A training organisation runs field exercises with a laser training system that uses no live ammunition. It needs a small quadcopter that carries the system's training module, flown by a pilot who watches live video. Crews bring it in a case, strap a module under it, fly a short task, land, and change the battery by hand. The module is strapped on for the whole flight; nothing is released.

The module is up to 50 mm wide and 50 mm high, with a half-round underside of 25 mm radius. Its length varies, and its rear end may stand out. It brings its own 20 mm strap. The crews keep their chargers, their 5.8 GHz video goggles and their 2.4 GHz handsets. One hand action must cut all power on the ground.

Some 10,000 are wanted a year. It is a middle-priced product: cost matters, but not above reliability. The maker is a general product company with metal, plastics and electronics shops, and the usual suppliers of castings, cut goods and standard parts.

| Need | Target or limit |
|---|---|
| Payload | 3 kg |
| Mass ready to fly, without module | 2.5 kg |
| Hover with full payload | at least 6 min |
| Lift available in level trim, full payload | at least 1.5 times the weight |
| Room in the case, over the propeller discs | 680 × 680 × 250 mm |
| Pilot's forward view clear of propellers | at least 80° wide |
| Camera tilt, set by hand | 0 to 30° up |
| Supply | 22.2 V nominal, 3,100 W lasting |
| Landing with drift | 150 N sideways at the module's carrier |
| Standing without tipping | 10° slope |
| Use | outdoors, dry, 0 to 40 °C |

## Design

**1. What 3 kg asks of four rotors**

At the target mass the craft weighs 5.5 kg loaded. I plan for 40 N a rotor, 160 N in all. At full throttle the module then presses on its carrier with 160 × 3 / 5.5 = 87 N. The other cases are 40 N up at each motor and 150 N sideways in a drifting landing.

**2. Propellers: 254 mm**

- 305 mm propellers that clear the pack as well as these do need about 700 mm across, and the case has 680.
- 178 mm propellers fit easily, but hover power rises as diameter falls. The 7 min worked out in decision 4 would drop to 7 × 178 / 254 = 4.9 min.
- At 254 mm, with rotors 350 mm apart across and 315 mm along, the discs cover 604 × 569 mm. They clear each other by 61 mm and the pack by 15 mm.

The three-blade propellers are moulded in PA6-GF30, one mould for each hand.

**3. A body pushed forward for the pilot's view**

With the 230 mm body centred between the rotors, the front discs leave the lens about 60° of clear view. I move the body forward until the lens stands 17 to 20 mm ahead of the front rotor axes. That opens the view to 98° or more over the whole tilt range. The front arms run 149 mm nearly straight out, and the rear arms run 225 mm back at 50°.

The price is balance. The craft's own centre of mass lies an estimated 47 mm ahead of the rotors' centre. With the module centred under it, the front pair carries (157.5 + 47) / 315 = 65%.

**4. Energy: eighteen cells, three wide**

The craft as designed comes to about 2.86 kg, or 5.86 kg and 57.5 N loaded. Ideal hover power on four 254 mm discs is 620 W. If 35% of the electrical power becomes ideal lift, the pack must give 1,770 W.

- Six cells in series suit the 22.2 V chargers. Three in parallel give 12 Ah × 21.6 V = 259 Wh, and 80% of that lasts 7 min.
- Two in parallel save 0.41 kg but give only about 5 min. Their 120 A also falls short of the 144 A that 3,100 W needs even without voltage drop.
- The upright cells stand three by six. Four across would leave only 4 to 7 mm to the discs.

The pack lies on top, under two straps, and leaves the belly to the module. A keyed plug at the tail is both the supply connector and the hard stop.

**5. Direct-drive motors**

| Rotor axis | Needed | Given |
|---|---|---|
| Hover, mean | 0.62 × 14.4 / 40 = 0.22 N·m | 0.44 N·m lasting |
| Hover, front pair | 0.62 × 18.7 / 40 = 0.29 N·m | 0.44 N·m lasting |
| Full thrust | 40 N, to be tested | 0.62 N·m peak |

A reducer would add mass and wear, and a 900 rpm/V outrunner needs none. Each shaft runs in two 685 bearings. An end screw clamps both inner rings and a brass spacer against the shaft's collar. The seat floors and the spacer's length are held to ±0.015 mm, so that this clamp doesn't load the balls.

**6. Arms that stay stiff at 225 mm**

- Solid phenolic laminate, 17 × 8 mm, bends 40 × 225.5³ / (3 × 8,000 × 725) = 26 mm. It is out.
- Carbon laminate would save perhaps 170 g, but it costs more in material. At this price level I take aluminium; its extra mass stays open with the buyer.
- 7075-T6 with a groove in each edge keeps I = 725 − 125 = 600 mm⁴ on 56% of the area. It bends 3.6 mm at 40 N. Stress where the root's flare ends is 40 × 180.5 × 4 / 600 = 48 MPa.

The arms are routed. Turned over, each serves the other side, so two patterns make four arms. They are clamped between two 3 mm plates by two M3 screws each. A one-piece frame would be scrapped for one bent arm.

The plates are stamped in 6061-T6, soft enough for press nuts. Turned posts carry the top plate and leave 26 mm for boards that float on rubber grommets.

**7. A carrier with skids, and a leg under each motor**

The carrier's skids alone would save 38 g. But they are only 62 mm apart, and the empty craft's centre of mass lies about 107 mm up. It would tip sideways at 16°, and could do so in a drifting landing with its propellers turning. A moulded leg under each motor, 61 mm long and level with the skids, raises that to 59° sideways and 46° nose-down. Two of the four motor screws hold the leg; the other two clamp the motor straight to the arm.

If one rear leg takes 150 N sideways and the whole weight, it bears about 42 MPa, against some 100 for moist PA6-GF30. Its arm bears 115 × 180.5 × 8.5 / 1,280 = 138 MPa from the push across it, 42 from the leg's lever and 69 from the weight. That is 249 MPa, and the twist adds about 140 in shear; 7075-T6 yields at 503, and at about 290 in shear.

Two stamped walls of 2 mm 5052-H32 hang from the bottom plate, and their lower edges are the skids. A rolled band joins them and holds the module in a space 54 mm wide, or 50.4 mm between the rivet heads. The module's own strap passes through a 22 × 4 mm slot in each wall.

Under 150 N sideways the band makes the walls a portal. Beside each wall's window that gives at least 75 N × 21 mm / 17 mm³ = 93 MPa, against a yield of 193; any flexing of the band adds to it.

**8. Nose and tail**

The camera hangs between two laminate cheeks, and a curved slot in each sets the tilt. A moulded tail mount holds the power socket and leans the antenna back. Nothing hangs under the nose: a bracket there would work nothing, add 31 g and stop a module that stands out more than 44 mm in front.

**9. Currents, leads and cooling**

- The flight controller limits the pack to 144 A lasting and 248 A for 2 s. At the cells' 21.6 V, 140 A would give only 3,020 W; 144 A gives 3,110 W, but under load the cells' 14 mΩ takes 2.0 V and leaves 2,820 W. Each motor then draws 36 A, 1 A over its rated draw. The cells bear 3 × 60 = 180 A and the plug 150 A. Two 125 A fuses open only on a short circuit.
- 8 AWG leads run from pack to plug, and from the socket forward under the top plate. Three 16 AWG wires lie on each arm under cloth tape.
- Every lead at the flight controller has its own pin count, so none can be swapped.
- The speed controller relies on moving air.

**Making, at 10,000 a year**

- Stamped: plates, carrier, copper links. Holes and slots keep off the bends.
- Moulded: propellers, legs, tail mount, cell holders, pack lid, with draft on the deep faces.
- Turned, and milled where needed: motor bases, bell caps, flux rings, posts.
- Headed, hardened and ground: motor shafts.
- Die cut: pad, cards, foam strips.
- Bought: cells, stators, magnets, bearings, camera, radios, connectors, fasteners.

**Assembly**

1. Build and balance the motors. Weld the pack and shrink its sleeve on.
2. Lay the arms between bottom and clamp plates; fit screws and posts.
3. Fit video transmitter, motors, legs, speed controller and receiver; tape the arms.
4. Add flight controller, carrier, camera and tail with its socket.
5. Close with the top plate; add antenna, pad and pack.
6. Test without propellers, then fit them by hand of rotation.

**Service**

- The pack comes off by two straps and a plug.
- A leg comes off by two screws, and its motor stays on the other two.
- An arm slides out after its two screws, once its wires are free. For a rear arm the carrier comes off first, because its wall stands under the outer screw.
- A 7 mm hole in each wall's front flange clears the rear arm's inner screw head.

**Check against the brief**

| Target | Verdict |
|---|---|
| 3 kg payload | To be tested; arms 48 MPa at full thrust |
| 2.5 kg | Missed: about 2.86 kg, to be weighed |
| 6 min hover | To be tested; estimate 7 min |
| 1.5 times the weight | To be tested; 80 / 0.65 / 57.5 = 2.1, limited by the front pair |
| 680 × 680 × 250 mm | Met: 604 × 569 × 215 mm |
| 80° view | Met: 98° at worst |
| Tilt 0 to 30° | Met: 0 to 35° |
| 22.2 V, 3,100 W | Missed under load: 144 A × 19.6 V = 2,820 W at the cells' own nominal voltage, and the speed controller is near its limit on a hot day |
| 150 N sideways | To be tested; if one wall takes it all, the window's corners may yield, and the window must shrink or the sheet be thicker |
| 10° slope | Met: (157.5 − 47) / 107 = tan 46°, nose-down |
| Module and strap | Height met: 52.3 mm under the screw heads; strap met: 22 mm slots. Width not shown: 50.4 mm between the band's rivet heads leaves 0.4 mm for all tolerances, so the band needs flatter heads or more width |
| One-action power cut | Met: pull the plug |
| Dry, 0 to 40 °C | To be tested; the boards are open to the air |
| Crews' chargers, goggles, handsets | Voltage and bands match; the buyer has to name the charger's plug, the video system and the radio protocol |
| Middle price | Not costed; parts, tools and labour have to be priced |

A trade-off I accept:

- The fuses are sealed in, so a hard short scraps the pack.

**0.36 kg too much, 280 W too little**

- Carbon arms would save perhaps 0.17 kg, which still leaves the craft too heavy, so a question to the buyer: how far over 2.5 kg may it be, and are those arms worth their price?
- The plug bears the lasting limit of 144 A; speed controller and motors have to be tested at it. For 3,100 W under load the pack must give about 160 A, which takes a larger plug, motors rated for 40 A and a better cooled speed controller.

The model that follows has none of these changes, nor the extra room between the band's rivets. The buyer's answers, these changes, the costing, the tests still open in the table and those at 144 A hold up its release.

design.py (build123d, millimetres) builds the pieces and their assembly, and ends with product, the parts list, where each made piece names the folder of its shop programs. Its other words: bodies: what moves as one, the first standing still; joins: how the copies of a body hold; joints: a tree, each at 0 in the pose drawn; holds_by: the pair that keeps a setting, or hand, or load; flexible: thin and springy; stops: copies that meet at the end of a range; cables: drawn only; order: each copy with the way it comes from, and how far; show: about six seconds of the product at work; in_place: wound, tied or threaded where it sits; carries: the load of its use; yearly: how many are made in a year; spec: the ratings, loads, sizes and flows of such a product; drives: what moves each axis; tools: tool points with their payload; balances: it walks, flies, swims or balances; tolerances: datums, sizes and fits that matter, by piece. Part 1 of 2:

FILE: design.py
"""Ten-inch quadcopter that carries a training module. x: the craft's left, y: aft, z: up."""
import math

from build123d import *


PLATE_T, ARM_T = 3, 8
Z_BELLY = 58
Z_ARM = Z_BELLY + PLATE_T
Z_DECK = Z_ARM + ARM_T
Z_CLAMP = Z_DECK + PLATE_T
SHORT_POST, LONG_POST, POST_D, POST_THREAD = 26, 37, 6, 8
Z_TOP = Z_CLAMP + SHORT_POST
Z_ROOF = Z_TOP + PLATE_T
ROTOR_X, ROTOR_Y = 175, 157.5
NOSE_POST, FRONT_POST, REAR_POST, TAIL_POST = (14.5, -176), (31, -120), (31, -16), (19, 42)
M2_CLEAR, M3_CLEAR, M3_FREE = 2.2, 3.2, 3.4
M3_SINK, FLUSH_HEAD = 6.8, 6.72  # the countersink takes ISO 10642
PRESS_NUT_HOLE, PRESS_NUT_D, PRESS_NUT_H, PRESS_NUT_SHANK = 4.2, 5.6, 1.5, 1.5  # M3 broaching nut, for aluminium and laminates
# Half outlines: x, y, corner radius
TOP_EDGE = [(0, -177, 12), (10, -181.5, 4), (20, -181.5, 5), (20, -140, 12), (37, -127, 6), (37, -113, 6), (26, -104, 6),
            (26, -32, 6), (37, -23, 6), (37, -9, 6), (27, 3, 12), (24.5, 47.5, 5), (12, 47.5, 3), (8, 43.5, 3)]
BOTTOM_EDGE = [(20, -183, 5), (20, -141, 8), (43, -135, 6), (45, -113, 6), (30, -102, 8), (30, -44, 8), (45, -19, 6),
               (35, -1, 6), (24.5, 3, 6), (24.5, 47.5, 5)]
CLAMP_EDGE = [(10, -124, 8), (38, -131, 5), (41, -114, 5), (26, -102, 8), (26, -44, 8), (42, -18, 5), (31, -6, 5),
              (19, -12, 8)]
TOP_SLOTS, TOP_SLOT = (-116, -80, -44), (10.5, 15, 28, 4)  # y of each pair; x, width, length, corner radius
STACK_WINDOW = (18, 40, 6)  # in bottom and clamp plate, under the boards: width, length, corner radius
BELLY_WINDOWS = [(-168, 10, 12), (7, 10, 16), (32, 18, 10)]  # y, width, length
KEY_HOLE = 4.2  # lets a key reach the stack screws

# ---- Arms, measured from the post outward
ARM_W, ARM_ROOT_W, ARM_FLARE = 17, 24, (10, 45)
ARM_PAD = [(-25, ARM_W / 2, 10), (-10, 15, 6), (9, 15, 6), (18, 5, 5)]  # about the rotor's axis
ARM_SCREW = 18  # second screw, inboard of the post
ARM_BUTT, REAR_ROOT_Y = 0.1, -48  # the roots meet on the centre line
ARM_WEB, ARM_GROOVE, ARM_GROOVE_R = 5, 5, 16  # an I-section under the tape: its web, the grooves' height and their run-out
SHAFT_HOLE = 9
FRONT_RUN = Vector(ROTOR_X, -ROTOR_Y) - Vector(FRONT_POST)
REAR_RUN = Vector(ROTOR_X, ROTOR_Y) - Vector(REAR_POST)
FRONT_ANGLE, REAR_ANGLE = (math.degrees(math.atan2(v.Y, v.X)) for v in (FRONT_RUN, REAR_RUN))
TAPE_T, WIRE_D, WIRE_ROOM, WIRE_ROOM_W = 0.3, 2.4, 2.8, 11
TAPE_STEP = 5
REAR_TAPE = [(20, 5), (32, 4), (45, WIRE_ROOM), (197, WIRE_ROOM)]  # along the arm, room over it
LEFT_TAPE = [(17, 7.5), (28, 9), (38, 7.5), (52, 3.8), (72, 3.4), (92, WIRE_ROOM), (122, WIRE_ROOM)]  # the front tapes swell over the wires' slack
RIGHT_TAPE = [(17, 7), (32, 9), (48, 10.5), (58, 8.5), (68, 5.8), (88, 3.6), (100, WIRE_ROOM), (122, WIRE_ROOM)]
RECEIVER_AT, RECEIVER, RECEIVER_R = 111, (18, 14, 9), 2  # wrapped in with the rear left arm
RECEIVER_PAD, RECEIVER_PAD_AT = (12, 3, 3), (11, 5.6)  # a foam strip on each side of the wires
HUMP_H = RECEIVER_PAD[2] + RECEIVER[2]
HUMP_RAMP = [(2.5, 9.5), (6, 6.8), (11, 4.6), (18, 3.6), (45, WIRE_ROOM)]  # from the receiver's outer end, room over the arm

# ---- Motors, size 3115, measured from the arm's top
MOTOR_PCD = 19  # four M3 on a 19 mm circle
BASE_D, BASE_T, BASE_NOTCH, BASE_NOTCH_R = 34, 4.5, 8.4, 9.5
TUBE_D, TUBE_SHOULDER, TUBE_BORE, TUBE_TOP = 14, 15.6, 9.6, 24.5
BEARING_BORE, BEARING_D, BEARING_W, INNER_RING_D = 5, 11, 5, 6.9  # 685ZZ
BEARING_Z, SEAT_D = (2.5, TUBE_TOP - BEARING_W), 10.99
STATOR_D, STATOR_H, STATOR_Z, TEETH, TOOTH_W, YOKE_D, SHOE_D, SLOT_MOUTH = 31, 15, 9, 12, 2.2, 17.6, 28.6, 1.8
COIL_LAYERS = [(9.2, 4.6), (11.5, 5.9)]  # inner radius, width
POLES, MAGNET_T, MAGNET_ARC, MAGNET_H, MAGNET_Z = 14, 1.4, 21, 16, 8.5
BELL_D, RING_BORE, RING_Z, RING_H, GLUE = 37.6, 34.4, 5.5, 21, 0.04
CAP_RECESS_D, CAP_SPIGOT, CAP_FLOOR, CAP_RIM, CAP_TOP, CAP_SEAT_D = 31.6, 2, 28, 30.5, 33, 16
COMB_W, COMB_H = 1.15, 1.5  # the cap's teeth between the magnets
VENTS, VENT_IN, VENT_OUT, SPOKE_W, VENT_R, RIM_NOTCH, NOTCH_FLOOR = 6, 9.5, 15.3, 3, 1.6, 9, 27.7
SERRATIONS, SERRATION_R, SERRATION_H = 12, 4, 0.4  # vee grooves in the propeller's seat, from that radius outward
SHAFT_D, SHAFT_SEAT_D, COLLAR_D, SHAFT_TIP, SHAFT_THREAD, SHAFT_TAP = 5, 5.03, 6.6, 48, 9, 6
SHAFT_FOOT = BEARING_Z[0] + 0.3  # inside the lower bearing, so that the washer bears on its inner ring
SPACER_D, SPACER_BORE, SPACER_L = 6.8, 5.1, BEARING_Z[1] - BEARING_Z[0] - BEARING_W
STEP_BAND = 0.015  # plus or minus, on each seat's floor and on the spacer's length, so that the end screw doesn't load the balls

# ---- Propellers, 10 x 5 inch with three blades
HUB_D, HUB_H, HUB_BORE, HUB_DRAFT = 15, 8.5, 5.03, 1
HUB_POCKET_D, HUB_POCKET_R, HUB_POCKET_H = 2.6, 5, 6  # one between each two blades
NUT_H = 5  # low flanged M5 propeller nut, with its nylon ring
BLADES, BLADE_Z, BLADE_EDGE, CAMBER, ROOT_FILLET = 3, 4, 0.8, 0.035, 0.6
# radius, chord, angle, thickness
BLADE = [(4, 10.5, 25, 5), (8, 12, 28, 4.7), (13, 14.2, 31, 3.9), (20, 18, 29, 3.2), (32, 23, 23.5, 2.7), (46, 23.5, 21, 2.3), (62, 21.5, 17.5, 2),
         (80, 18, 14, 1.8), (98, 14, 11.5, 1.5), (114, 10.5, 10, 1.3), (127, 7, 9, 1.1)]
# name, side, end (-1 front), hand (1 anticlockwise from above), angle of the first blade
ROTORS = [("front left", 1, -1, 1, 44), ("front right", -1, -1, -1, 17), ("rear right", -1, 1, 1, 68), ("rear left", 1, 1, -1, 112)]

# ---- Board stack, on the 30.5 mm pattern
STACK_Y, STACK_PITCH, BOARD_T, BOARD_HOLE, BOARD_R = -72, 30.5, 1.6, 4, 3
ESC_SIZE, FC_SIZE = (54, 66), (42, 44)
GROMMET_D, GROMMET_FLANGE = 6, 3
GROMMET_H = BOARD_T + 2 * GROMMET_FLANGE
Z_STACK = Z_CLAMP + PRESS_NUT_H
Z_ESC = Z_STACK + GROMMET_FLANGE
Z_FC = Z_ESC + GROMMET_H
PHASE_X, PHASE_Y = 20, (3, 8.9, 21.6)  # solder pads, mirrored to all four corners
SUPPLY_PAD, SUPPLY_HOLE, CAPACITOR_PAD = (9.5, 28.5), 4.5, (2.5, 30)
LEAD_D, LEAD_CORE = 6.4, 4  # 8 AWG silicone wire
HARNESS_X, CAMERA_LEAD_X, VIDEO_LEAD_X, RADIO_LEAD_X = -4, 6.5, -5, 5  # sockets at the boards' front and rear edges
THERMISTOR_LEAD_Y = 8.6  # socket at the flight controller's right edge
CAPACITOR_D, CAPACITOR_L, CAPACITOR_Y = 12.5, 25, -33

# ---- Camera, 19 mm micro size
CAMERA_W, CAMERA_BODY, LENS_D, LENS_L = 19, (-4, 10), 14, 14
CAMERA_Y, CAMERA_Z, CAMERA_TILT, TILT_MAX, TILT_SCREW, WAVE_T = -163, 82, 15, 35, 6.5, 0.5
CHEEK_Y, CHEEK_TAB_Y, CHEEK_TAB_L, CHEEK_RELIEF, CHEEK_SLOT = (-172, -138), -155, 12, 1.25, (14.8, 3.3)

# ---- Tail
VTX_Y, VTX_W, VTX_PITCH, VTX_FOOT, VTX_H = 7, 28, 20, 3, 12  # 20 mm pattern, M2
MOUNT_W, MOUNT_Y, MOUNT_Z, MOUNT_WALL, BOSS_D, BOSS_H = 28, (20.5, 45), 77, 2, 9.6, LONG_POST - SHORT_POST
PLUG, PLUG_Y, PLUG_H, PLUG_NOSE, PLUG_PLAY = (27, 13), 31, 11, 10, 0.6  # power connector with 8 mm contacts
CONTACT_D, CONTACT_PITCH, CUP_L, SIGNAL_PIN = 8, 13, 9, (1, 3)  # signal pins: diameter, y
PLUG_KEY, CONTACT_SETBACK = 3, 2  # two cut corners key the plug, and the socket's pins end below its mouth
SOCKET_H, SOCKET_FLANGE, SOCKET_FLANGE_T, DECK_T = 17, (32, 17), 2.5, 6  # the flange lies between the mount's deck and the top plate
Z_SOCKET = Z_TOP - SOCKET_FLANGE_T
SMA_AT, SMA_LEAN, SMA_D, SMA_AF, SMA_WALL, SMA_L, SMA_NUT = (51, 91), 44, 6.35, 8, 2.5, 11, 1.8  # SMA, 1/4-36
SMA_HOLE, JACK_HOOD = 6.5, (15, 14, 12)
ANTENNA_D, ANTENNA_HEAD, ANTENNA_BOOT = 4, (13, 13), (6.4, 30)
ANTENNA_BOW = (225, 27)  # radius and angle of the stem
BALANCE_AT, BALANCE_PLUG = (12, 20, 115), (19, 4, 7.5)  # JST XH, seven ways

# ---- Battery, 6S3P of 21700 cells
CELL_D, CELL_H, CELL_PITCH, COLUMNS, ROWS = 21.4, 70, 22.6, 3, 6
BUTTON_D, BUTTON_H, CELL_RING = 9, 0.5, (20.6, 11)  # the ring is as thick as the button is high
HOLDER_H, HOLDER_FLOOR, HOLDER_R, HOLDER_BORE, HOLDER_LEAD, HOLDER_HOLE = 9, 1, 11, 21.6, (0.2, 1), 7.6
EDGE_HOLE, EDGE_HOLE_IN = 4, 3  # cores out the rim between two cells
PACK_W, PACK_L, PACK_Y = COLUMNS * CELL_PITCH + 0.8, ROWS * CELL_PITCH + 0.8, -76
LINK_T, LINK_W, LINK_LAND, LINK_PLAY, CARD_T, FILM_T = 0.3, 58, 15, 0.6, 0.5, 0.3
LOWER_LINKS, UPPER_LINK = (0, 2, 4), 3  # each joins this row to the next
BAR_T, BAR_TAB_W = 0.8, 14
BARS = [(0, 1, 1), (1, -1, 1), (2, -1, -1), (ROWS - 1, -1, 1)]  # minus pole, the fuses' two sides, plus pole: row, and the tab's way in x and y
FUSE, FUSE_GAP, FUSE_PITCH = (5.8, 7.3, 4.2), 3.3, 6.6  # 2923 chip size
BAR_TAB_END = (CELL_PITCH - FUSE_GAP) / 2
LEAD_X, LEAD_LAP, TAP_X, TAP_HOLE = 7.5, 12, 13, 3.2  # where the leads lie on the poles, and the thin wires come through the card
THERMISTOR = (2.5, 6)
PAD_T, PAD_KEY_HOLE = 1.5, 3.5
PAD_EDGE = [(19, -145, 3), (19, -139.5, 3), (36, -126.5, 5), (36, -113.5, 5), (25, -104.5, 7), (25, -31.5, 7), (36, -22.5, 5), (36, -9.5, 5), (33, -6, 3)]
Z_PACK = Z_ROOF + PAD_T
Z_CELL = Z_PACK + FILM_T + CARD_T + HOLDER_FLOOR
Z_LINK = Z_CELL + CELL_H
Z_LID = Z_LINK + HOLDER_FLOOR + CARD_T
LID_EDGE, LID_SEAT, LID_WALL, LID_SPINE, LID_END = 0.8, 3, 1.2, 1.2, PACK_L / 2 - 6
PACK_H = Z_LID - Z_PACK + LID_EDGE + FILM_T
RIDGE_H, RIDGE_W, RIDGE_START, RIDGE_OVERHANG, LEAD_WINDOW = 7, 22, 13, 4, (40, 6.6)
STRAP_W, STRAP_T, STRAP_PILE, STRAP_SEAM, STRAP_TAIL = 20, 1.5, 0.1, 21, 25  # the hooks bridge the pile's room between two turns
FRONT_STRAP, REAR_STRAP = (-92, 150), (-50, 137)  # y, height of the buckle
BUCKLE_WIRE, BUCKLE_W, BUCKLE_H, BUCKLE_R, BUCKLE_GAP = 3, 27, 19, 4.5, 0.4

# ---- Cradle for the training module: two walls, open below and at both ends, and the curved band that joins them
CRADLE_W, CRADLE_T, CRADLE_R, CRADLE_CORNER = 62, 2, 2, 3
CRADLE_FLANGES, FLANGE_W = [(-79, -21), (26, 48)], 21  # the front one runs on past the window, over the band's rivets
FLANGE_HOLE = 7  # clears the head of the rear arm's screw
CRADLE_SCREW, CRADLE_DIP = (17, -72), 50  # top of the wall between the flanges
CRADLE_WAIST, REAR_SKID = 20, (38, 52)  # the walls' lower edge; it comes down to the floor at the front and here
FRONT_SKID = [(-52, 0, 12), (-24, 9, 8), (-16, CRADLE_WAIST, 4)]  # y, z, radius
CRADLE_FIN = [(85, CRADLE_WAIST, 4), (90, 26, 4), (109, 26.5, 2), (109, 35, 2)]  # y, z, radius
CRADLE_WINDOW = (-55.5, 37, 33, 26, 6)  # y, z, length, height, radius
STRAP_SLOT = (14, 27.5, 22, 4)  # the module's own strap passes here, and holds its rear end
BAND_R, BAND_TOP, BAND_FRONT, BAND_REAR = 24, 46, (-37, -70), (-17, -55)  # its edges at the walls and at the bottom
RIVET_Y, RIVET_Z, RIVET_HOLE = (BAND_FRONT[0] + BAND_REAR[0]) / 2, (30, 40), 3.1

# ---- Legs, one under each motor
LEG_FLANGE_D, LEG_FLANGE_T, LEG_WEB, LEG_ROOT_W, LEG_FOOT_W = 30, 4, 3, 22, 12

DRAFT, SEAT_DRAFT = 1, 0.6  # of mouldings; the lesser where something bears on the face
UP = (Align.CENTER, Align.CENTER, Align.MIN)
DOWN = (Align.CENTER, Align.CENTER, Align.MAX)


# ---- Sketch helpers
def rounded(corners):
    """A face through (x, y, radius) corners."""
    points, edges, ends = [Vector(c[0], c[1]) for c in corners], [], []
    for k, p in enumerate(points):
        a, b, r = (points[k - 1] - p).normalized(), (points[(k + 1) % len(points)] - p).normalized(), corners[k][2]
        half = math.radians(a.get_angle(b)) / 2
        ends.append((p + a * r / math.tan(half), p + (a + b).normalized() * (r / math.sin(half) - r), p + b * r / math.tan(half)) if r else (p, p, p))
    for k, (start, middle, end) in enumerate(ends):
        edges.append(Edge.make_line(ends[k - 1][2], start))
        if corners[k][2]:
            edges.append(Edge.make_three_point_arc(start, middle, end))
    face = Face(Wire(edges))
    return face if face.normal_at().Z > 0 else -face


def lean(depth, angle=DRAFT):
    return depth * math.tan(math.radians(angle))


def drafted(face, depth, angle=DRAFT):
    """A flat outline drawn out along z, up or down, and narrowing as it goes."""
    with BuildPart() as part:
        extrude(face, abs(depth), dir=(0, 0, math.copysign(1, depth)), taper=angle)
    return part.part


def slab(width, front, back, z, radius=0):
    """A level outline, centred across the craft."""
    return Pos(0, 0, z) * rounded(both_sides([(width / 2, front, radius), (width / 2, back, radius)]))


def quarter_bend(outer, thick, side):
    """A sheet's section round a bend about y: from +x up (Align.MIN) or down (Align.MAX)."""
    with BuildSketch(Plane.XZ) as sketch:
        Circle(outer)
        Circle(outer - thick, mode=Mode.SUBTRACT)
        Rectangle(outer, outer, align=(Align.MIN, side), mode=Mode.INTERSECT)
    return sketch.sketch


def both_sides(half):
    return half + [(-x, y, r) for x, y, r in reversed(half) if x]


def pairs(*points):
    return [(side * x, y) for x, y in points for side in (1, -1)]


def square(pitch, y):
    return pairs((pitch / 2, y - pitch / 2), (pitch / 2, y + pitch / 2))


def inner_screw(post, run):
    return tuple(Vector(post) - run.normalized() * ARM_SCREW)[:2]


ARM_SCREWS = pairs(inner_screw(FRONT_POST, FRONT_RUN), inner_screw(REAR_POST, REAR_RUN))
ARM_POSTS, NOSE_POSTS, TAIL_POSTS = pairs(FRONT_POST, REAR_POST), pairs(NOSE_POST), pairs(TAIL_POST)
STACK_SCREWS, VTX_SCREWS = square(STACK_PITCH, STACK_Y), square(VTX_PITCH, VTX_Y)
BELLY_NUTS = pairs(CRADLE_SCREW)
CHEEK_TABS = pairs((CAMERA_W / 2 + PLATE_T / 2, CHEEK_TAB_Y))
CELL_X = [(k - (COLUMNS - 1) / 2) * CELL_PITCH for k in range(COLUMNS)]
CELL_Y = [(k - (ROWS - 1) / 2) * CELL_PITCH for k in range(ROWS)]
GAP_Y = [y + CELL_PITCH / 2 for y in CELL_Y[:-1]]  # behind each row but the last
TAP_Y = [CELL_Y[0], GAP_Y[0], CELL_Y[2], GAP_Y[2], GAP_Y[3], GAP_Y[4], CELL_Y[-1]]  # the seven balance wires
FUSE_AT = (-CELL_PITCH / 2, GAP_Y[1])


# ---- Frame
def groove_span(taped):
    """The centres of a groove's two run-outs, along the arm; the tape covers it from end to end."""
    return taped[0][0] + ARM_GROOVE_R, taped[-1][0] - ARM_GROOVE_R


def arm(run, root, taped):
    """An arm from its post to its motor, lightened by a groove in each edge; turned over, it serves the other side."""
    start, end = groove_span(taped)
    side = [(ARM_FLARE[0], ARM_ROOT_W / 2, 40), (ARM_FLARE[1], ARM_W / 2, 60)] + [(run.length + x, y, r) for x, y, r in ARM_PAD]
    with BuildPart() as part:
        extrude(rounded(root + [(x, -y, r) for x, y, r in side] + side[::-1]), ARM_T)
        with BuildSketch(Plane.XY.offset(ARM_T / 2)):
            with Locations([((start + end) / 2, way * (ARM_WEB / 2 + ARM_GROOVE_R)) for way in (1, -1)]):
                SlotCenterToCenter(end - start, 2 * ARM_GROOVE_R)
        extrude(amount=ARM_GROOVE / 2, both=True, mode=Mode.SUBTRACT)
        with Locations((0, 0), (-ARM_SCREW, 0)):
            Hole(M3_CLEAR / 2)
        with Locations((run.length, 0)):
            Hole(SHAFT_HOLE / 2)
            with PolarLocations(MOTOR_PCD / 2, 4, 45):
                Hole(M3_CLEAR / 2)
    return part.part


def butt(post, angle, y):
    """Where the edge at y meets the centre line of the craft."""
    a = math.radians(angle)
    return ((ARM_BUTT - post[0] + y * math.sin(a)) / math.cos(a), y, 1.5)


def make_front_arm():
    return arm(FRONT_RUN, [butt(FRONT_POST, FRONT_ANGLE, y) for y in (ARM_ROOT_W / 2, -ARM_ROOT_W / 2)], LEFT_TAPE)


def make_rear_arm():
    a, edge = math.radians(REAR_ANGLE), -ARM_ROOT_W / 2
    heel = (Vector(ARM_BUTT, REAR_ROOT_Y) - Vector(REAR_POST)).rotate(Axis.Z, -REAR_ANGLE)
    toe = (REAR_ROOT_Y - REAR_POST[1] - edge * math.cos(a)) / math.sin(a)
    return arm(REAR_RUN, [butt(REAR_POST, REAR_ANGLE, -edge), (heel.X, heel.Y, 1.5), (toe, edge, 3)], REAR_TAPE)


def make_bottom_plate():
    with BuildPart() as part:
        with BuildSketch():
            add(rounded(both_sides(BOTTOM_EDGE)))
            for y, width, length in BELLY_WINDOWS:
                with Locations((0, y)):
                    RectangleRounded(width, length, 3, mode=Mode.SUBTRACT)
            with Locations((0, STACK_Y)):
                RectangleRounded(*STACK_WINDOW, mode=Mode.SUBTRACT)
            with Locations(CHEEK_TABS):
                SlotOverall(*CHEEK_SLOT, 90, mode=Mode.SUBTRACT)
        extrude(amount=PLATE_T)
        for places, d in ((ARM_POSTS + NOSE_POSTS + TAIL_POSTS + ARM_SCREWS, M3_CLEAR), (BELLY_NUTS, PRESS_NUT_HOLE), (STACK_SCREWS, KEY_HOLE), (VTX_SCREWS, M2_CLEAR)):
            with Locations(places):
                Hole(d / 2)
    return part.part


def make_clamp_plate():
    with BuildPart() as part:
        with BuildSketch():
            add(rounded(both_sides(CLAMP_EDGE)))
            with Locations((0, STACK_Y)):
                RectangleRounded(*STACK_WINDOW, mode=Mode.SUBTRACT)
        extrude(amount=PLATE_T)
        for places, d in ((ARM_POSTS, M3_CLEAR), (ARM_SCREWS + STACK_SCREWS, PRESS_NUT_HOLE)):
            with Locations(places):
                Hole(d / 2)
    return part.part


def make_top_plate():
    with BuildPart() as part:
        with BuildSketch():
            add(rounded(both_sides(TOP_EDGE)))
            with Locations(pairs(*[(TOP_SLOT[0], y) for y in TOP_SLOTS])):
                RectangleRounded(*TOP_SLOT[1:], mode=Mode.SUBTRACT)
            with Locations(CHEEK_TABS):
                SlotOverall(*CHEEK_SLOT, 90, mode=Mode.SUBTRACT)
            with Locations((0, PLUG_Y)):
                RectangleRounded(*(size + PLUG_PLAY for size in PLUG), 2, mode=Mode.SUBTRACT)
        extrude(amount=PLATE_T)
        with Locations(NOSE_POSTS + TAIL_POSTS):
            Hole(M3_CLEAR / 2)
        with Locations([(*p, PLATE_T) for p in ARM_POSTS]):  # flush, under the pack
            CounterSinkHole(M3_CLEAR / 2, M3_SINK / 2, counter_sink_angle=90)
    return part.part


def post(d, length):
    """Tapped M3 from both ends."""
    with BuildPart() as part:
        Cylinder(d / 2, length, align=UP)
        chamfer(part.edges().filter_by(GeomType.CIRCLE), 0.3)
        for end in (Plane.XY.offset(length), -Plane.XY):
            with Locations(end):
                Hole(1.5, POST_THREAD)
                Hole(1.25, POST_THREAD + 2)
    return part.part


def make_short_post():
    return post(POST_D, SHORT_POST)


def make_long_post():
    return post(POST_D, LONG_POST)


# ---- On the arms
def tape_section(at, room, grow, top=WIRE_ROOM_W, radius=1):
    """Across the arm and its wires, grown by so much."""
    flare = min(max((ARM_FLARE[1] - at) / (ARM_FLARE[1] - ARM_FLARE[0]), 0), 1)
    half = (ARM_W + (ARM_ROOT_W - ARM_W) * flare) / 2 + 0.1 + grow
    edge = [(half, -grow, grow), (half, ARM_T + grow, grow), (top / 2 + grow / 2, ARM_T + room + grow, radius + grow)]
    return Plane.YZ.offset(at) * rounded(both_sides(edge))


def tape(outside, inside, ruled=True):
    with BuildPart() as part:
        loft(outside, ruled=ruled)
        loft(inside, ruled=ruled, mode=Mode.SUBTRACT)
    return part.part


def room_at(rows, at):
    """The room under a tape: its rows, blended over one step each way."""
    def straight(x):
        x = min(max(x, rows[0][0]), rows[-1][0])
        return next(h0 + (h1 - h0) * (x - x0) / (x1 - x0) for (x0, h0), (x1, h1) in zip(rows, rows[1:]) if x <= x1)
    return (straight(at - TAPE_STEP) + 2 * straight(at) + straight(at + TAPE_STEP)) / 4


def swell_section(at, room, grow):
    """Flat under the arm, and arched over the wires."""
    flare = max(ARM_FLARE[1] + 2 * TAPE_STEP - at, 0) / (ARM_FLARE[1] + 2 * TAPE_STEP - ARM_FLARE[0])
    half = ARM_W / 2 + 0.2 + (ARM_ROOT_W - ARM_W) / 2 * math.sin(math.pi / 2 * flare) ** 2 + grow
    corners = [(-half, ARM_T), (-half, -grow), (half, -grow), (half, ARM_T)]
    turns = [math.pi * k / 8 for k in range(9)]
    arch = Edge.make_spline([Vector(half * math.cos(t), ARM_T + (room + grow) * math.sin(t)) for t in turns], parameters=turns,
                            tangents=[Vector(0, way * (room + grow)) for way in (1, -1)], scale=False)
    return Plane.YZ.offset(at) * Face(Wire([*(Edge.make_line(a, b) for a, b in zip(corners, corners[1:])), arch]))


def front_tape(rows):
    stations = range(rows[0][0], rows[-1][0] + 1, TAPE_STEP)
    return tape(*([swell_section(at, room_at(rows, at), grow) for at in stations] for grow in (TAPE_T, 0)), ruled=False)


def make_left_tape():
    return front_tape(LEFT_TAPE)


def make_right_tape():
    return front_tape(RIGHT_TAPE)


def make_rear_tape():
    return tape(*([tape_section(at, room, grow) for at, room in REAR_TAPE] for grow in (TAPE_T, 0)))


def make_receiver_tape():
    """Wound on over the receiver, which it holds down on its pads."""
    end, wide = RECEIVER_AT + RECEIVER[0], RECEIVER[1] + 1

    def sections(grow):
        top = lambda room: WIRE_ROOM_W + (wide - WIRE_ROOM_W) * (room - WIRE_ROOM) / (HUMP_H - WIRE_ROOM)
        hump = [(RECEIVER_AT - 2 - grow, WIRE_ROOM), (RECEIVER_AT - 0.6 - grow, HUMP_H - 1), (RECEIVER_AT + 0.5, HUMP_H), (end, HUMP_H),
                *((end + run, room) for run, room in HUMP_RAMP)]
        plain = [tape_section(at, room, grow) for at, room in REAR_TAPE]
        return [*plain[:-1], *(tape_section(at, room, grow, top(room), 1 + (room - WIRE_ROOM) / 8) for at, room in hump), plain[-1]]

    return tape(sections(TAPE_T), sections(0))


def make_receiver():
    """In its case, with the aerial inside."""
    with BuildPart() as part:
        Box(*RECEIVER, align=(Align.MIN, Align.CENTER, Align.MIN))
        fillet(part.edges().group_by(Axis.Z)[-1], RECEIVER_R)
    return part.part


def make_receiver_pad():
    with BuildPart() as part:
        with BuildSketch():
            RectangleRounded(*RECEIVER_PAD[:2], 0.5)
        extrude(amount=RECEIVER_PAD[2])
    return part.part


# ---- Motor
def make_motor_base():
    lead = 0.3
    with BuildPart() as part:
        with BuildSketch(Plane.XZ):
            Polygon((SEAT_D / 2 + lead, 0), (BASE_D / 2 - lead, 0), (BASE_D / 2, lead), (BASE_D / 2, BASE_T - 1), (BASE_D / 2 - 1, BASE_T),
                    (TUBE_SHOULDER / 2, BASE_T), (TUBE_SHOULDER / 2, STATOR_Z), (TUBE_D / 2, STATOR_Z), (TUBE_D / 2, TUBE_TOP - lead),
                    (TUBE_D / 2 - lead, TUBE_TOP), (SEAT_D / 2 + lead, TUBE_TOP), (SEAT_D / 2, TUBE_TOP - lead), (SEAT_D / 2, BEARING_Z[1]),
                    (TUBE_BORE / 2, BEARING_Z[1]), (TUBE_BORE / 2, BEARING_Z[0] + BEARING_W), (SEAT_D / 2, BEARING_Z[0] + BEARING_W),
                    (SEAT_D / 2, lead), align=None)
        revolve(axis=Axis.Z)
        with BuildSketch():  # one notch takes the wires, the others let air in
            with PolarLocations(BASE_NOTCH_R + BASE_D / 4, 4):
                RectangleRounded(BASE_D / 2, BASE_NOTCH, 3)
        extrude(amount=BASE_T, mode=Mode.SUBTRACT)
        with PolarLocations(MOTOR_PCD / 2, 4, 45):
            Cylinder(1.5, BASE_T, align=UP, mode=Mode.SUBTRACT)
    return part.part


def make_stator_core():
    with BuildPart() as part:
        with BuildSketch():
            Circle(STATOR_D / 2)
            Circle(SHOE_D / 2, mode=Mode.SUBTRACT)
            with PolarLocations(SHOE_D / 2, TEETH, 180 / TEETH):
                Rectangle(4, SLOT_MOUTH, mode=Mode.SUBTRACT)
            with PolarLocations((YOKE_D + SHOE_D) / 4, TEETH):
                Rectangle((SHOE_D - YOKE_D) / 2 + 1, TOOTH_W)
            Circle(YOKE_D / 2)
            Circle((TUBE_D + GLUE) / 2, mode=Mode.SUBTRACT)
        extrude(amount=STATOR_H)
    return part.part


def make_winding():
    with BuildPart() as coil:
        for radius, width in COIL_LAYERS:
            with BuildSketch(Plane.YZ.offset(radius)):
                with Locations((0, STATOR_H / 2)):
                    RectangleRounded(width, STATOR_H + width - TOOTH_W, (width - TOOTH_W) / 2)
                    Rectangle(TOOTH_W, STATOR_H, mode=Mode.SUBTRACT)
            extrude(amount=SHOE_D / 2 - 0.4 - radius)
    with BuildPart() as part:
        with PolarLocations(0, TEETH):
            add(coil.part)
        with BuildSketch(Plane.XY.offset(-2.4)):  # the links from coil to coil
            Circle(13.5)
            Circle(12, mode=Mode.SUBTRACT)
        extrude(amount=1)
    return part.part


def ring(outside, inside, height, edge=0.0):
    with BuildPart() as part:
        Cylinder(outside / 2, height, align=UP)
        Hole(inside / 2)
        if edge:
            chamfer(part.edges().filter_by(GeomType.CIRCLE), edge)
    return part.part


def make_flux_ring():
    return ring(BELL_D, RING_BORE, RING_H, 0.3)


def make_magnet():
    back = (RING_BORE - GLUE) / 2
    with BuildPart() as part:
        with BuildSketch(Plane.XZ):
            with Locations((back, 0)):
                Rectangle(MAGNET_T, MAGNET_H, align=(Align.MAX, Align.MIN))
        revolve(axis=Axis.Z, revolution_arc=MAGNET_ARC)
    return part.part


def vent():
    """One window between two spokes of the bell."""
    half = math.pi / VENTS
    corner = lambda x: (x, x * math.tan(half) - SPOKE_W / 2 / math.cos(half))
    (x0, y0), (x1, y1) = corner(VENT_IN), corner(VENT_OUT - 1.5)
    return rounded([(x0, -y0, VENT_R), (x1, -y1, VENT_R), (VENT_OUT + 0.4, 0, 10), (x1, y1, VENT_R), (x0, y0, VENT_R)])


def rim_notch():
    """Opens a vent through the rim."""
    return Pos(BELL_D / 2 - 1) * rounded(both_sides([(5.5, -RIM_NOTCH / 2, 2.6), (5.5, RIM_NOTCH / 2, 2.6)]))


def comb_tooth():
    return Pos((CAP_RECESS_D + RING_BORE) / 4) * rounded(both_sides([(1.5, -COMB_W / 2, 0.4), (1.5, COMB_W / 2, 0.4)]))


def make_bell_cap():
    seat, spigot = RING_Z + RING_H, (RING_BORE - GLUE) / 2
    foot = seat - CAP_SPIGOT - COMB_H
    with BuildPart() as groove:
        with BuildSketch(Plane.YZ.offset(SERRATION_R)):
            Polygon((0, CAP_TOP - SERRATION_H), (SERRATION_H, CAP_TOP), (-SERRATION_H, CAP_TOP), align=None)
        extrude(amount=VENT_IN - SERRATION_R)
        with Locations((SERRATION_R, 0, CAP_TOP)):
            Cone(0, SERRATION_H, SERRATION_H, rotation=(0, 0, 90), align=DOWN)
    with BuildPart() as part:
        with BuildSketch(Plane.XZ):
            Polygon((SHAFT_D / 2 + 0.3, CAP_FLOOR), (CAP_RECESS_D / 2, CAP_FLOOR), (CAP_RECESS_D / 2, foot), (spigot - 0.3, foot),
                    (spigot, foot + 0.3), (spigot, seat), (BELL_D / 2, seat), (BELL_D / 2, CAP_RIM - 1), (BELL_D / 2 - 1, CAP_RIM),
                    (CAP_SEAT_D / 2, CAP_TOP), (SHAFT_D / 2, CAP_TOP), (SHAFT_D / 2, CAP_FLOOR + 0.3), align=None)
        revolve(axis=Axis.Z)
        with BuildSketch(Plane.XY.offset(foot)):  # the magnets stop against the spigot, between its teeth
            Circle(BELL_D / 2)
            with PolarLocations(0, POLES):
                add(comb_tooth(), mode=Mode.SUBTRACT)
        extrude(amount=COMB_H, mode=Mode.SUBTRACT)
        with BuildSketch(Plane.XY.offset(NOTCH_FLOOR)):
            with PolarLocations(0, VENTS):
                add(vent())
                add(rim_notch())
        extrude(amount=CAP_TOP - NOTCH_FLOOR, mode=Mode.SUBTRACT)
        with PolarLocations(0, SERRATIONS):
            add(groove.part, mode=Mode.SUBTRACT)
    return part.part


def make_bearing_spacer():
    return ring(SPACER_D, SPACER_BORE, SPACER_L)


def make_shaft():
    r = SHAFT_D / 2
    with BuildPart() as part:
        with BuildSketch(Plane.XZ):
            Polygon((0, SHAFT_FOOT), (r - 0.3, SHAFT_FOOT), (r, SHAFT_FOOT + 0.3), (r, TUBE_TOP), (COLLAR_D / 2, TUBE_TOP), (COLLAR_D / 2, CAP_FLOOR),
                    (SHAFT_SEAT_D / 2, CAP_FLOOR), (SHAFT_SEAT_D / 2, CAP_TOP - 0.3), (r, CAP_TOP), (r, SHAFT_TIP - 0.5), (r - 0.5, SHAFT_TIP),
                    (0, SHAFT_TIP), align=None)
        revolve(axis=Axis.Z)
        with Locations(-Plane.XY.offset(SHAFT_FOOT)):
            Hole(1.5, SHAFT_TAP)
            Hole(1.25, SHAFT_TAP + 2)
    return part.part


# ---- Propellers
def mean_line(station, u, hand):
    """A point of a blade's camber line: u is 0 at the leading edge and 1 at the trailing edge."""
    radius, chord, angle, _ = station
    a, along = math.radians(angle), (0.5 - u) * chord
    return Vector(radius, hand * along * math.cos(a), BLADE_Z + along * math.sin(a) + 4 * CAMBER * chord * (u * (1 - u) - 0.125))


def blade_section(station, hand):
    steps = [k / 8 for k in range(9)]
    swell = lambda u: Vector(0, 0, (BLADE_EDGE + (station[3] - BLADE_EDGE) * 6.75 * u * (1 - u) ** 2) / 2)
    upper, lower = ([mean_line(station, u, hand) + swell(u) * way for u in steps] for way in (1, -1))
    return Face(Wire([Edge.make_spline(upper, parameters=steps), Edge.make_line(upper[-1], lower[-1]),
                      Edge.make_spline(lower[::-1], parameters=steps), Edge.make_line(lower[0], upper[0])]))


def propeller(hand):
    """Blade edges are blunt so that the melt fills them"""
    sections = [blade_section(station, hand) for station in BLADE]
    with BuildPart() as blade:
        loft(sections)
    slope = math.tan(math.radians(HUB_DRAFT))
    with BuildPart() as part:
        Cone(HUB_D / 2, HUB_D / 2 - HUB_H * slope, HUB_H, rotation=(0, 0, 180 / BLADES), align=UP)
        with PolarLocations(0, BLADES):
            add(blade.part)
        fillet([e for e in part.faces().filter_by(GeomType.CONE).edges() if e.geom_type == GeomType.BSPLINE], ROOT_FILLET)
        Hole(HUB_BORE / 2)
        with PolarLocations(HUB_POCKET_R, BLADES, 180 / BLADES):
            Cone(HUB_POCKET_D / 2, HUB_POCKET_D / 2 - HUB_POCKET_H * slope, HUB_POCKET_H, align=UP, mode=Mode.SUBTRACT)
    return part.part


def make_propeller_ccw():
    return propeller(1)


def make_propeller_cw():
    return propeller(-1)


# ---- Boards
def board(size, wire_holes=()):
    with BuildPart() as part:
        with BuildSketch():
            RectangleRounded(*size, BOARD_R)
        extrude(amount=BOARD_T)
        with Locations(square(STACK_PITCH, 0)):
            Hole(BOARD_HOLE / 2)
        for place in wire_holes:
            with Locations(place):
                Hole(SUPPLY_HOLE / 2)
    return part.part


def make_speed_controller():
    return board(ESC_SIZE, pairs(SUPPLY_PAD))


def make_flight_controller():
    return board(FC_SIZE)


def make_grommet():
    with BuildPart() as part:
        Cylinder(GROMMET_D / 2, GROMMET_H, align=UP)
        chamfer(part.edges().filter_by(GeomType.CIRCLE), 0.5)
        with BuildSketch(Plane.XY.offset(GROMMET_FLANGE)):
            Circle(GROMMET_D)
            Circle(BOARD_HOLE / 2, mode=Mode.SUBTRACT)
        extrude(amount=BOARD_T, mode=Mode.SUBTRACT)
        Hole(1.5)
    return part.part


def make_capacitor():
    with BuildPart() as part:
        Cylinder(CAPACITOR_D / 2, CAPACITOR_L, align=UP)
        fillet(part.edges().filter_by(GeomType.CIRCLE), 0.8)
        with Locations((0, 0, 3)):
            Torus(CAPACITOR_D / 2 + 0.3, 0.8, mode=Mode.SUBTRACT)
    return part.part


def make_video_transmitter():
    with BuildPart() as part:
        with BuildSketch(Plane.XY.offset(VTX_FOOT)):
            RectangleRounded(VTX_W, VTX_W, 2)
        extrude(amount=VTX_H - VTX_FOOT)
        with Locations((0, 0, VTX_H)):  # cooling fins
            with GridLocations(3.4, 1, 7, 1):
                Box(2, VTX_W, 3, align=DOWN, mode=Mode.SUBTRACT)
        with Locations(square(VTX_PITCH, 0)):
            Cylinder(2, VTX_FOOT, align=UP)
            Cylinder(1, 5, align=UP, mode=Mode.SUBTRACT)
    return part.part


# ---- Camera
def make_camera():
    """About its pivot, looking along -y."""
    with BuildPart() as part:
        with BuildSketch(Plane.XZ.offset(-CAMERA_BODY[1])):
            RectangleRounded(CAMERA_W, CAMERA_W, 2)
        extrude(amount=CAMERA_BODY[1] - CAMERA_BODY[0])
        with BuildSketch():
            Polygon((0, CAMERA_BODY[0]), (6, CAMERA_BODY[0]), (6, 5 - LENS_L), (LENS_D / 2, 4.5 - LENS_L), (LENS_D / 2, 0.5 - LENS_L),
                    (LENS_D / 2 - 0.5, -LENS_L), (5, -LENS_L), (4.5, 1 - LENS_L), (2.5, 0.2 - LENS_L), (0, -LENS_L), align=None)
        revolve(axis=Axis.Y)
        with Locations([Pos(side * CAMERA_W / 2, y) * Rot(0, side * 90, 0) for side in (1, -1) for y in (0, TILT_SCREW)]):
            Hole(1, 4)
    return part.part


def make_camera_cheek():
    """Flat: x runs aft from the tab's middle, y up from the bottom plate."""
    front, back = (y - CHEEK_TAB_Y for y in CHEEK_Y)
    pivot = (CAMERA_Y - CHEEK_TAB_Y, CAMERA_Z - Z_ARM)
    with BuildPart() as part:
        with BuildSketch():
            add(rounded([(front, 0, 1), (back, 0, 1), (back, 8, 3), (back - 4, 13, 5), (back - 4, LONG_POST - 13, 5), (back, LONG_POST - 8, 3),
                         (back, LONG_POST, 1), (front, LONG_POST, 1)]))
            with Locations((0, LONG_POST / 2)):
                RectangleRounded(CHEEK_TAB_L, LONG_POST + 2 * PLATE_T - 0.4, 0.5)
            with Locations(pairs(*[(CHEEK_TAB_L / 2 + CHEEK_RELIEF, y) for y in (0, LONG_POST)])):
                Circle(CHEEK_RELIEF, mode=Mode.SUBTRACT)
            with Locations((0, 8)):
                SlotOverall(18, 6, mode=Mode.SUBTRACT)
            with BuildLine(mode=Mode.PRIVATE) as swing:  # its ends stop the tilt
                CenterArc(pivot, TILT_SCREW, -TILT_MAX + 0.8, TILT_MAX - 1.6)
            SlotArc(swing.wire(), M2_CLEAR, mode=Mode.SUBTRACT)
        extrude(amount=PLATE_T)
        with Locations(pivot):
            Hole(M2_CLEAR / 2)
    return part.part


# ---- Tail
SMA_PLANE = Plane((0, *SMA_AT), x_dir=(1, 0, 0), z_dir=(0, math.sin(math.radians(SMA_LEAN)), math.cos(math.radians(SMA_LEAN))))


def socket_well():
    """The seat of the socket's flange, and the notch by which the socket drops in with its leads already soldered on."""
    (width, length), front = (size + PLUG_PLAY for size in SOCKET_FLANGE), MOUNT_Y[0]
    seat = drafted(slab(width, PLUG_Y - length / 2, PLUG_Y + length / 2, Z_TOP, 3), -SOCKET_FLANGE_T)
    return seat, drafted(slab(CONTACT_PITCH + CONTACT_D + 1, front - 6, PLUG_Y + CONTACT_D / 2 + 0.5, Z_SOCKET - MOUNT_WALL, 3), SOCKET_FLANGE_T + MOUNT_WALL)


def jack_face():
    """The room above the slanted face that the antenna's jack stands on."""
    with BuildPart() as part:
        add(drafted(slab(JACK_HOOD[0] + 6, MOUNT_Y[1] - 4, SMA_AT[0] + 12, Z_TOP), SMA_AT[1] - Z_TOP - 14, 3))
        split(bisect_by=SMA_PLANE)
    return part.part

def make_tail_mount():
    """Screwed between the tail posts and the top plate; holds the power socket and the antenna's jack."""
    (front, back), (width, length, depth), ceiling = MOUNT_Y, JACK_HOOD, Z_SOCKET - MOUNT_WALL
    with BuildPart() as hood:
        extrude(SMA_PLANE * rounded(both_sides([(width / 2, -length / 2 - 2, 0), (width / 2, length / 2, 4)])), depth, dir=-SMA_PLANE.z_dir)
        add(drafted(slab(width, back - MOUNT_WALL, SMA_AT[0] + length, Z_TOP), MOUNT_Z - Z_TOP), mode=Mode.INTERSECT)
    with BuildPart() as jack_room:  # open below; its sides keep the jack's hexagon from turning
        add(drafted(slab(SMA_AF + 0.2, back - 2 * MOUNT_WALL, SMA_AT[0] + length, ceiling), MOUNT_Z - Z_TOP, -DRAFT))
        split(bisect_by=SMA_PLANE.offset(-SMA_WALL), keep=Keep.BOTTOM)
    with BuildPart() as part:
        add(drafted(slab(MOUNT_W, front, back, Z_TOP, 2), MOUNT_Z - Z_TOP))
        add(drafted(slab(SOCKET_FLANGE[0] + 2 * MOUNT_WALL, front, 2 * PLUG_Y - front, Z_TOP, 4), -DECK_T))
        add(drafted(slab(2 * TAIL_POST[0], TAIL_POST[1] - 2, TAIL_POST[1] + 2, Z_TOP), -BOSS_H))
        with Locations([(*p, Z_TOP) for p in TAIL_POSTS]):
            Cone(BOSS_D / 2 - lean(BOSS_H), BOSS_D / 2, BOSS_H, align=DOWN)
            Cone(M3_FREE / 2 + lean(BOSS_H), M3_FREE / 2, BOSS_H, align=DOWN, mode=Mode.SUBTRACT)
        add(hood.part)
        add(drafted(slab(MOUNT_W - 2 * MOUNT_WALL - 0.5, front - 6, back - MOUNT_WALL - 0.3, ceiling, 1), MOUNT_Z - Z_TOP, -DRAFT), mode=Mode.SUBTRACT)  # room for the leads
        for room in (*socket_well(), jack_room.part, jack_face()):
            add(room, mode=Mode.SUBTRACT)
        with Locations(SMA_PLANE):
            Hole(SMA_HOLE / 2, SMA_WALL)
    return part.part


def plug_outline():
    """The nose's corners are cut at the minus contact, so that it enters one way only."""
    x, y = (size / 2 - 1 for size in PLUG)
    return rounded([(-x, -y, 1), (x - PLUG_KEY, -y, 1), (x, PLUG_KEY - y, 1), (x, y - PLUG_KEY, 1), (x - PLUG_KEY, y, 1), (-x, y, 1)])


def plug_nose():
    with BuildSketch() as sketch:
        add(plug_outline())
        with Locations(pairs((CONTACT_PITCH / 2, 0))):
            Circle(CONTACT_D / 2, mode=Mode.SUBTRACT)
        with Locations((0, SIGNAL_PIN[1]), (0, -SIGNAL_PIN[1])):
            Circle(SIGNAL_PIN[0] / 2, mode=Mode.SUBTRACT)
    return sketch.sketch


def make_power_socket():
    nose, mouth = (Pos(0, 0, SOCKET_H) * face for face in (plug_nose(), plug_outline()))
    with BuildPart() as part:
        with BuildSketch():
            RectangleRounded(*SOCKET_FLANGE, 3)
        extrude(amount=SOCKET_FLANGE_T)
        with BuildSketch():
            RectangleRounded(*PLUG, 2)
        extrude(amount=SOCKET_H)
        extrude(nose, -PLUG_NOSE, mode=Mode.SUBTRACT)
        extrude(mouth, -CONTACT_SETBACK, mode=Mode.SUBTRACT)
        with Locations(pairs((CONTACT_PITCH / 2, 0))):
            Cylinder(CONTACT_D / 2, CUP_L, align=DOWN)
    return part.part


def make_power_plug():
    nose = plug_nose()
    with BuildPart() as part:
        with BuildSketch():
            RectangleRounded(*PLUG, 2)
        extrude(amount=PLUG_H)
        chamfer(part.edges().group_by(Axis.Z)[-1], 1)
        extrude(nose, -PLUG_NOSE)
        with Locations([(0, side * PLUG[1] / 2, z) for side in (1, -1) for z in (2.5, 5, 7.5)]):  # grip
            Box(18, 1, 1, mode=Mode.SUBTRACT)
    return part.part


def make_balance_plug():
    with BuildPart() as part:
        Box(*BALANCE_PLUG, align=UP)
        with GridLocations(2.5, 1, ROWS + 1, 1):
            Box(1, 1, 4, align=UP, mode=Mode.SUBTRACT)
        with Locations(pairs((7, -BALANCE_PLUG[1] / 2))):  # keys
            Box(1, 1.4, BALANCE_PLUG[2], align=UP)
    return part.part


def make_sma_jack():
    with BuildPart() as part:
        with BuildSketch():
            RegularPolygon(SMA_AF / 2, 6, major_radius=False, rotation=90)
        extrude(amount=-2.5)
        Cylinder(SMA_D / 2, SMA_L, align=UP)
        Cylinder(2, 7, align=DOWN)
    return part.part


def nut(flats, bore, height):
    with BuildPart() as part:
        with BuildSketch():
            RegularPolygon(flats / 2, 6, major_radius=False)
        extrude(amount=height)
        Hole(bore / 2)
    return part.part


def make_antenna():
    """In the jack's plane: coupling nut, boot, semi-rigid stem and radome."""
    foot, thread_end, (radius, angle) = SMA_NUT + 2, SMA_L - SMA_WALL, ANTENNA_BOW
    root = ANTENNA_BOOT[1] - 1
    top = Pos(0, -radius, root) * Rot(angle, 0, 0) * Pos(0, radius, -1)
    with BuildPart() as part:
        with BuildSketch(Plane.XY.offset(root)):
            Circle(ANTENNA_D / 2)
        revolve(axis=Axis((0, -radius, root), (1, 0, 0)), revolution_arc=angle)
        with BuildSketch(Plane.XY.offset(foot)):
            RegularPolygon(SMA_AF / 2, 6, major_radius=False)
        extrude(amount=8)
        with Locations((0, 0, foot + 8)):
            Cone(ANTENNA_BOOT[0] / 2, ANTENNA_D / 2 + 0.5, ANTENNA_BOOT[1] - foot - 8, align=UP)
        Cylinder(SMA_D / 2, thread_end, align=UP, mode=Mode.SUBTRACT)
        with Locations(top):
            Cylinder(ANTENNA_HEAD[0] / 2, ANTENNA_HEAD[1], align=UP)
        fillet([e for e in part.edges().filter_by(GeomType.CIRCLE) if e.radius > ANTENNA_BOOT[0] - 1], 2)
    return part.part


# ---- Battery
def make_cell():
    with BuildPart() as part:
        Cylinder(CELL_D / 2, CELL_H - BUTTON_H, align=UP)
        fillet(part.edges().filter_by(GeomType.CIRCLE), 0.6)
        Cylinder(BUTTON_D / 2, CELL_H, align=UP)
    return part.part


def make_thermistor():
    with BuildPart() as part:
        Cylinder(THERMISTOR[0] / 2, THERMISTOR[1], align=DOWN)
        fillet(part.edges().sort_by(Axis.Z)[0], 1)
    return part.part


def link_outline(rows, play=0.0):
    return RectangleRounded(LINK_W + play, LINK_LAND + (rows - 1) * CELL_PITCH + play, 3, mode=Mode.PRIVATE)


def bar_outline(side=1, end=1, play=0.0):
    """One row wide, with a tab between two cells for a lead or the fuses."""
    x, y, tip = (LINK_W + play) / 2, (LINK_LAND + play) / 2, BAR_TAB_END + play / 2
    near, far = ((CELL_PITCH + way * (BAR_TAB_W + play)) / 2 for way in (-1, 1))
    corners = [(-x, -y, 3), (x, -y, 3), (x, y, 3), (far, y, 0.8), (far, tip, 0.8), (near, tip, 0.8), (near, y, 0.8), (-x, y, 3)]
    return rounded([(side * u, end * v, r) for u, v, r in corners])


def cell_holder(windows):
    """The cells stop on its floor, and the links lie sunk in the floor's windows: the ribs between them part the groups and carry the pack."""
    (lead, depth), bore = HOLDER_LEAD, HOLDER_H - HOLDER_FLOOR
    mouth = HOLDER_BORE / 2 + lean(bore, SEAT_DRAFT)
    rim = pairs(*[(PACK_W / 2 - EDGE_HOLE_IN, y) for y in GAP_Y], *[(CELL_PITCH / 2, way * (PACK_L / 2 - EDGE_HOLE_IN)) for way in (1, -1)])
    with BuildPart() as part:
        add(drafted(slab(PACK_W, -PACK_L / 2, PACK_L / 2, 0, HOLDER_R), HOLDER_H, SEAT_DRAFT))
        for places, d in ((pairs(*[(CELL_PITCH / 2, y) for y in GAP_Y]), HOLDER_HOLE), (rim, EDGE_HOLE)):  # the inner ones are ways for the thin wires
            with Locations(places):
                Cone(d / 2 - lean(HOLDER_H), d / 2, HOLDER_H, align=UP, mode=Mode.SUBTRACT)
        with Locations((0, 0, HOLDER_H)), GridLocations(CELL_PITCH, CELL_PITCH, COLUMNS, ROWS):
            Cone(HOLDER_BORE / 2, mouth, bore, align=DOWN, mode=Mode.SUBTRACT)
            Cone(HOLDER_BORE / 2, mouth + lead, depth, align=DOWN, mode=Mode.SUBTRACT)
        for window in windows:
            extrude(window, HOLDER_FLOOR, dir=(0, 0, 1), mode=Mode.SUBTRACT)
    return part.part


def lower_windows():
    return [Pos(0, GAP_Y[row]) * link_outline(2, LINK_PLAY) for row in LOWER_LINKS]


def upper_windows():
    bars = [Pos(0, CELL_Y[row]) * bar_outline(-side, end, LINK_PLAY) for row, side, end in BARS]
    fuses = Pos(-FUSE_AT[0], FUSE_AT[1]) * Rectangle(BAR_TAB_W + LINK_PLAY, CELL_PITCH - LINK_LAND, mode=Mode.PRIVATE)
    return [Pos(0, GAP_Y[UPPER_LINK]) * link_outline(2, LINK_PLAY), *bars, fuses]


def make_lower_holder():
    return cell_holder(lower_windows())


def make_upper_holder():
    """Floor down, as the lower one; it is turned over about y."""
    return cell_holder(upper_windows())


def link(outline, rows, thick):
    """Copper across one or two rows of cells, laser welded on both sides of a slit over each cell."""
    with BuildPart() as part:
        with BuildSketch():
            add(outline)
            with GridLocations(CELL_PITCH, CELL_PITCH, COLUMNS, rows):
                SlotOverall(8, 1, 90, mode=Mode.SUBTRACT)
        extrude(amount=thick)
    return part.part


def make_series_link():
    return link(link_outline(2), 2, LINK_T)


def make_bus_bar():
    return link(bar_outline(), 1, BAR_T)


def make_fuse():
    with BuildPart() as part:
        Box(*FUSE, align=UP)
        chamfer(part.edges().group_by(Axis.Z)[-1], 0.3)
    return part.part


def make_floor_card():
    with BuildPart() as part:
        with BuildSketch():
            RectangleRounded(PACK_W - 2, PACK_L - 2, HOLDER_R)
        extrude(amount=CARD_T)
    return part.part


def make_top_card():
    """Covers all the copper but the joints of the wires and the fuses."""
    with BuildPart() as part:
        add(make_floor_card())
        with BuildSketch():
            with Locations([(side * LEAD_X, CELL_Y[row] + BAR_TAB_END - LEAD_LAP / 2) for row, side, _ in (BARS[0], BARS[-1])]):
                RectangleRounded(LEAD_CORE + 1.5, LEAD_LAP + 1, 1)
            with Locations(FUSE_AT):
                RectangleRounded(BAR_TAB_W, FUSE[1] + 1.5, 0.5)
            with Locations([(TAP_X, y) for y in TAP_Y] + [(-TAP_X, GAP_Y[2])]):
                Circle(TAP_HOLE / 2)
        extrude(amount=CARD_T, mode=Mode.SUBTRACT)
    return part.part


def pack_skin(inset):
    """The sleeve's outer face, or one so far inside it: it rises in a ridge over the leads."""
    def level(z, width, front, back, radius):
        corners = [(width / 2 - inset, front + inset, radius - inset), (width / 2 - inset, back - inset, radius - inset)]
        return Pos(0, 0, z) * rounded(both_sides(corners))

    width, end, radius = PACK_W + 2 * FILM_T, PACK_L / 2 + FILM_T, HOLDER_R + FILM_T
    return [level(inset, width - 1.6, 0.8 - end, end - 0.8, radius - 0.8), level(1 + inset / 3, width, -end, end, radius),
            level(Z_LID - Z_PACK - inset / 3, width, -end, end, radius), level(PACK_H - inset, width - 2.4, 1.2 - end, end - 1.2, radius),
            level(PACK_H + RIDGE_H - inset, RIDGE_W, RIDGE_START - end, end + RIDGE_OVERHANG, 6)]


def lid_body(faces):
    """Ends short of the pack's rear, where the leads come out."""
    with BuildPart() as part:
        loft(faces, ruled=True)
        split(bisect_by=Plane((0, LID_END, Z_LID - Z_PACK), z_dir=(0, -1, -lean(1, 5))))
    return part.part


def lid_room():
    seat, ceiling = pack_skin(FILM_T + LID_SEAT)[-2], pack_skin(FILM_T + LID_WALL)[-1]
    return lid_body([Pos(0, 0, Z_LID - Z_PACK - seat.center().Z) * seat, ceiling])


def make_pack_lid():
    """Takes the straps' pull to the upper holder, by its edge and its spine; fuses and wires lie free under it."""
    (eaves, ridge), low, room = pack_skin(FILM_T)[-2:], Z_LID - Z_PACK, lid_room()
    spine = drafted(slab(LID_SPINE - 2 * lean(RIDGE_H), -PACK_L / 2, LID_END - 3, low), PACK_H + RIDGE_H - low, -DRAFT)
    outside = lid_body([Pos(0, 0, low - eaves.center().Z) * eaves, eaves, ridge])
    with BuildPart() as hollow:
        add(room)
        add(spine, mode=Mode.SUBTRACT)
    with BuildPart() as part:
        add(outside)
        add(hollow.part, mode=Mode.SUBTRACT)
    return part.part


def make_pack_sleeve():
    outside, inside = pack_skin(0), pack_skin(FILM_T)
    with BuildPart() as part:
        loft(outside, ruled=True)
        loft(inside, ruled=True, mode=Mode.SUBTRACT)
        with Locations((0, PACK_L / 2 + RIDGE_OVERHANG, Z_LID - Z_PACK + 0.1)):
            Box(LEAD_WINDOW[0], 2 * RIDGE_OVERHANG + 4, LEAD_WINDOW[1], align=UP, mode=Mode.SUBTRACT)
    return part.part


def make_battery_pad():
    """Covers the top plate under the whole pack, and the four flush screws."""
    with BuildPart() as part:
        extrude(rounded(both_sides(PAD_EDGE)), PAD_T)
        with Locations(ARM_POSTS):
            Hole(PAD_KEY_HOLE / 2)
    return part.part


BUCKLE_X = PACK_W / 2 + FILM_T + STRAP_T + BUCKLE_WIRE / 2


def strap_path(buckle_z):
    """The webbing's middle line, from its sewn eye round top plate and pack, through the buckle and back over the top.
    Gives its start, its turns as (x, z, radius; + is anticlockwise), and its end."""
    t, side, shoulder = STRAP_T, PACK_W / 2 + FILM_T, Z_PACK + PACK_H - 1
    eye, bend, waist = BUCKLE_X - side - t / 2, 1.5 * t, TOP_EDGE[6][0]
    low, high = buckle_z - BUCKLE_H / 2, buckle_z + BUCKLE_H / 2
    corner, crown = side - t, Z_PACK + PACK_H + RIDGE_H
    lay, seam = t + STRAP_PILE, side + t / 2 + t + STRAP_PILE
    over = [(-corner, shoulder, bend), *((x * RIDGE_W / 2, crown - 10, 10 + t / 2) for x in (-1, 1)), (corner, shoulder, bend)]
    turns = [(seam + 6, low - 8, -6), (BUCKLE_X, low, eye), (corner, Z_PACK + 0.6, -bend), (waist - 1, Z_TOP + t, -bend), (1 - waist, Z_TOP + t, -bend),
             (-corner, Z_PACK + 0.6, -bend), *((x, z, -r) for x, z, r in over), (BUCKLE_X, high, eye), *((x, z, r + lay) for x, z, r in reversed(over))]
    return (seam, low - STRAP_SEAM), turns, (-seam, shoulder - STRAP_TAIL)


def belt(start, turns, end):
    """The straight runs between the turns, as pairs of points."""
    wheels, runs = [(*start, 0), *turns, (*end, 0)], []
    for (x0, z0, r0), (x1, z1, r1) in zip(wheels, wheels[1:]):
        a = math.atan2(z1 - z0, x1 - x0) - math.asin((r1 - r0) / math.hypot(x1 - x0, z1 - z0))
        right = Vector(math.sin(a), -math.cos(a))
        runs.append((Vector(x0, z0) + right * r0, Vector(x1, z1) + right * r1))
    return runs


def strap(buckle_z):
    runs = belt(*strap_path(buckle_z))
    with BuildPart() as part:
        with BuildSketch(Plane.XZ):
            with BuildLine():
                rims = []
                for way in (1, -1):
                    shift = [(b - a).normalized().rotate(Axis.Z, 90) * way * STRAP_T / 2 for a, b in runs]
                    lines = [Line(a + s, b + s) for (a, b), s in zip(runs, shift)]
                    for one, two in zip(lines, lines[1:]):
                        TangentArc(one @ 1, two @ 0, tangent=one % 1)
                    rims.append((lines[0] @ 0, lines[-1] @ 1))
                for ends in zip(*rims):
                    Line(*ends)
            make_face()
        extrude(amount=STRAP_W / 2, both=True)
    return part.part


def make_front_strap():
    return strap(FRONT_STRAP[1])


def make_rear_strap():
    return strap(REAR_STRAP[1])
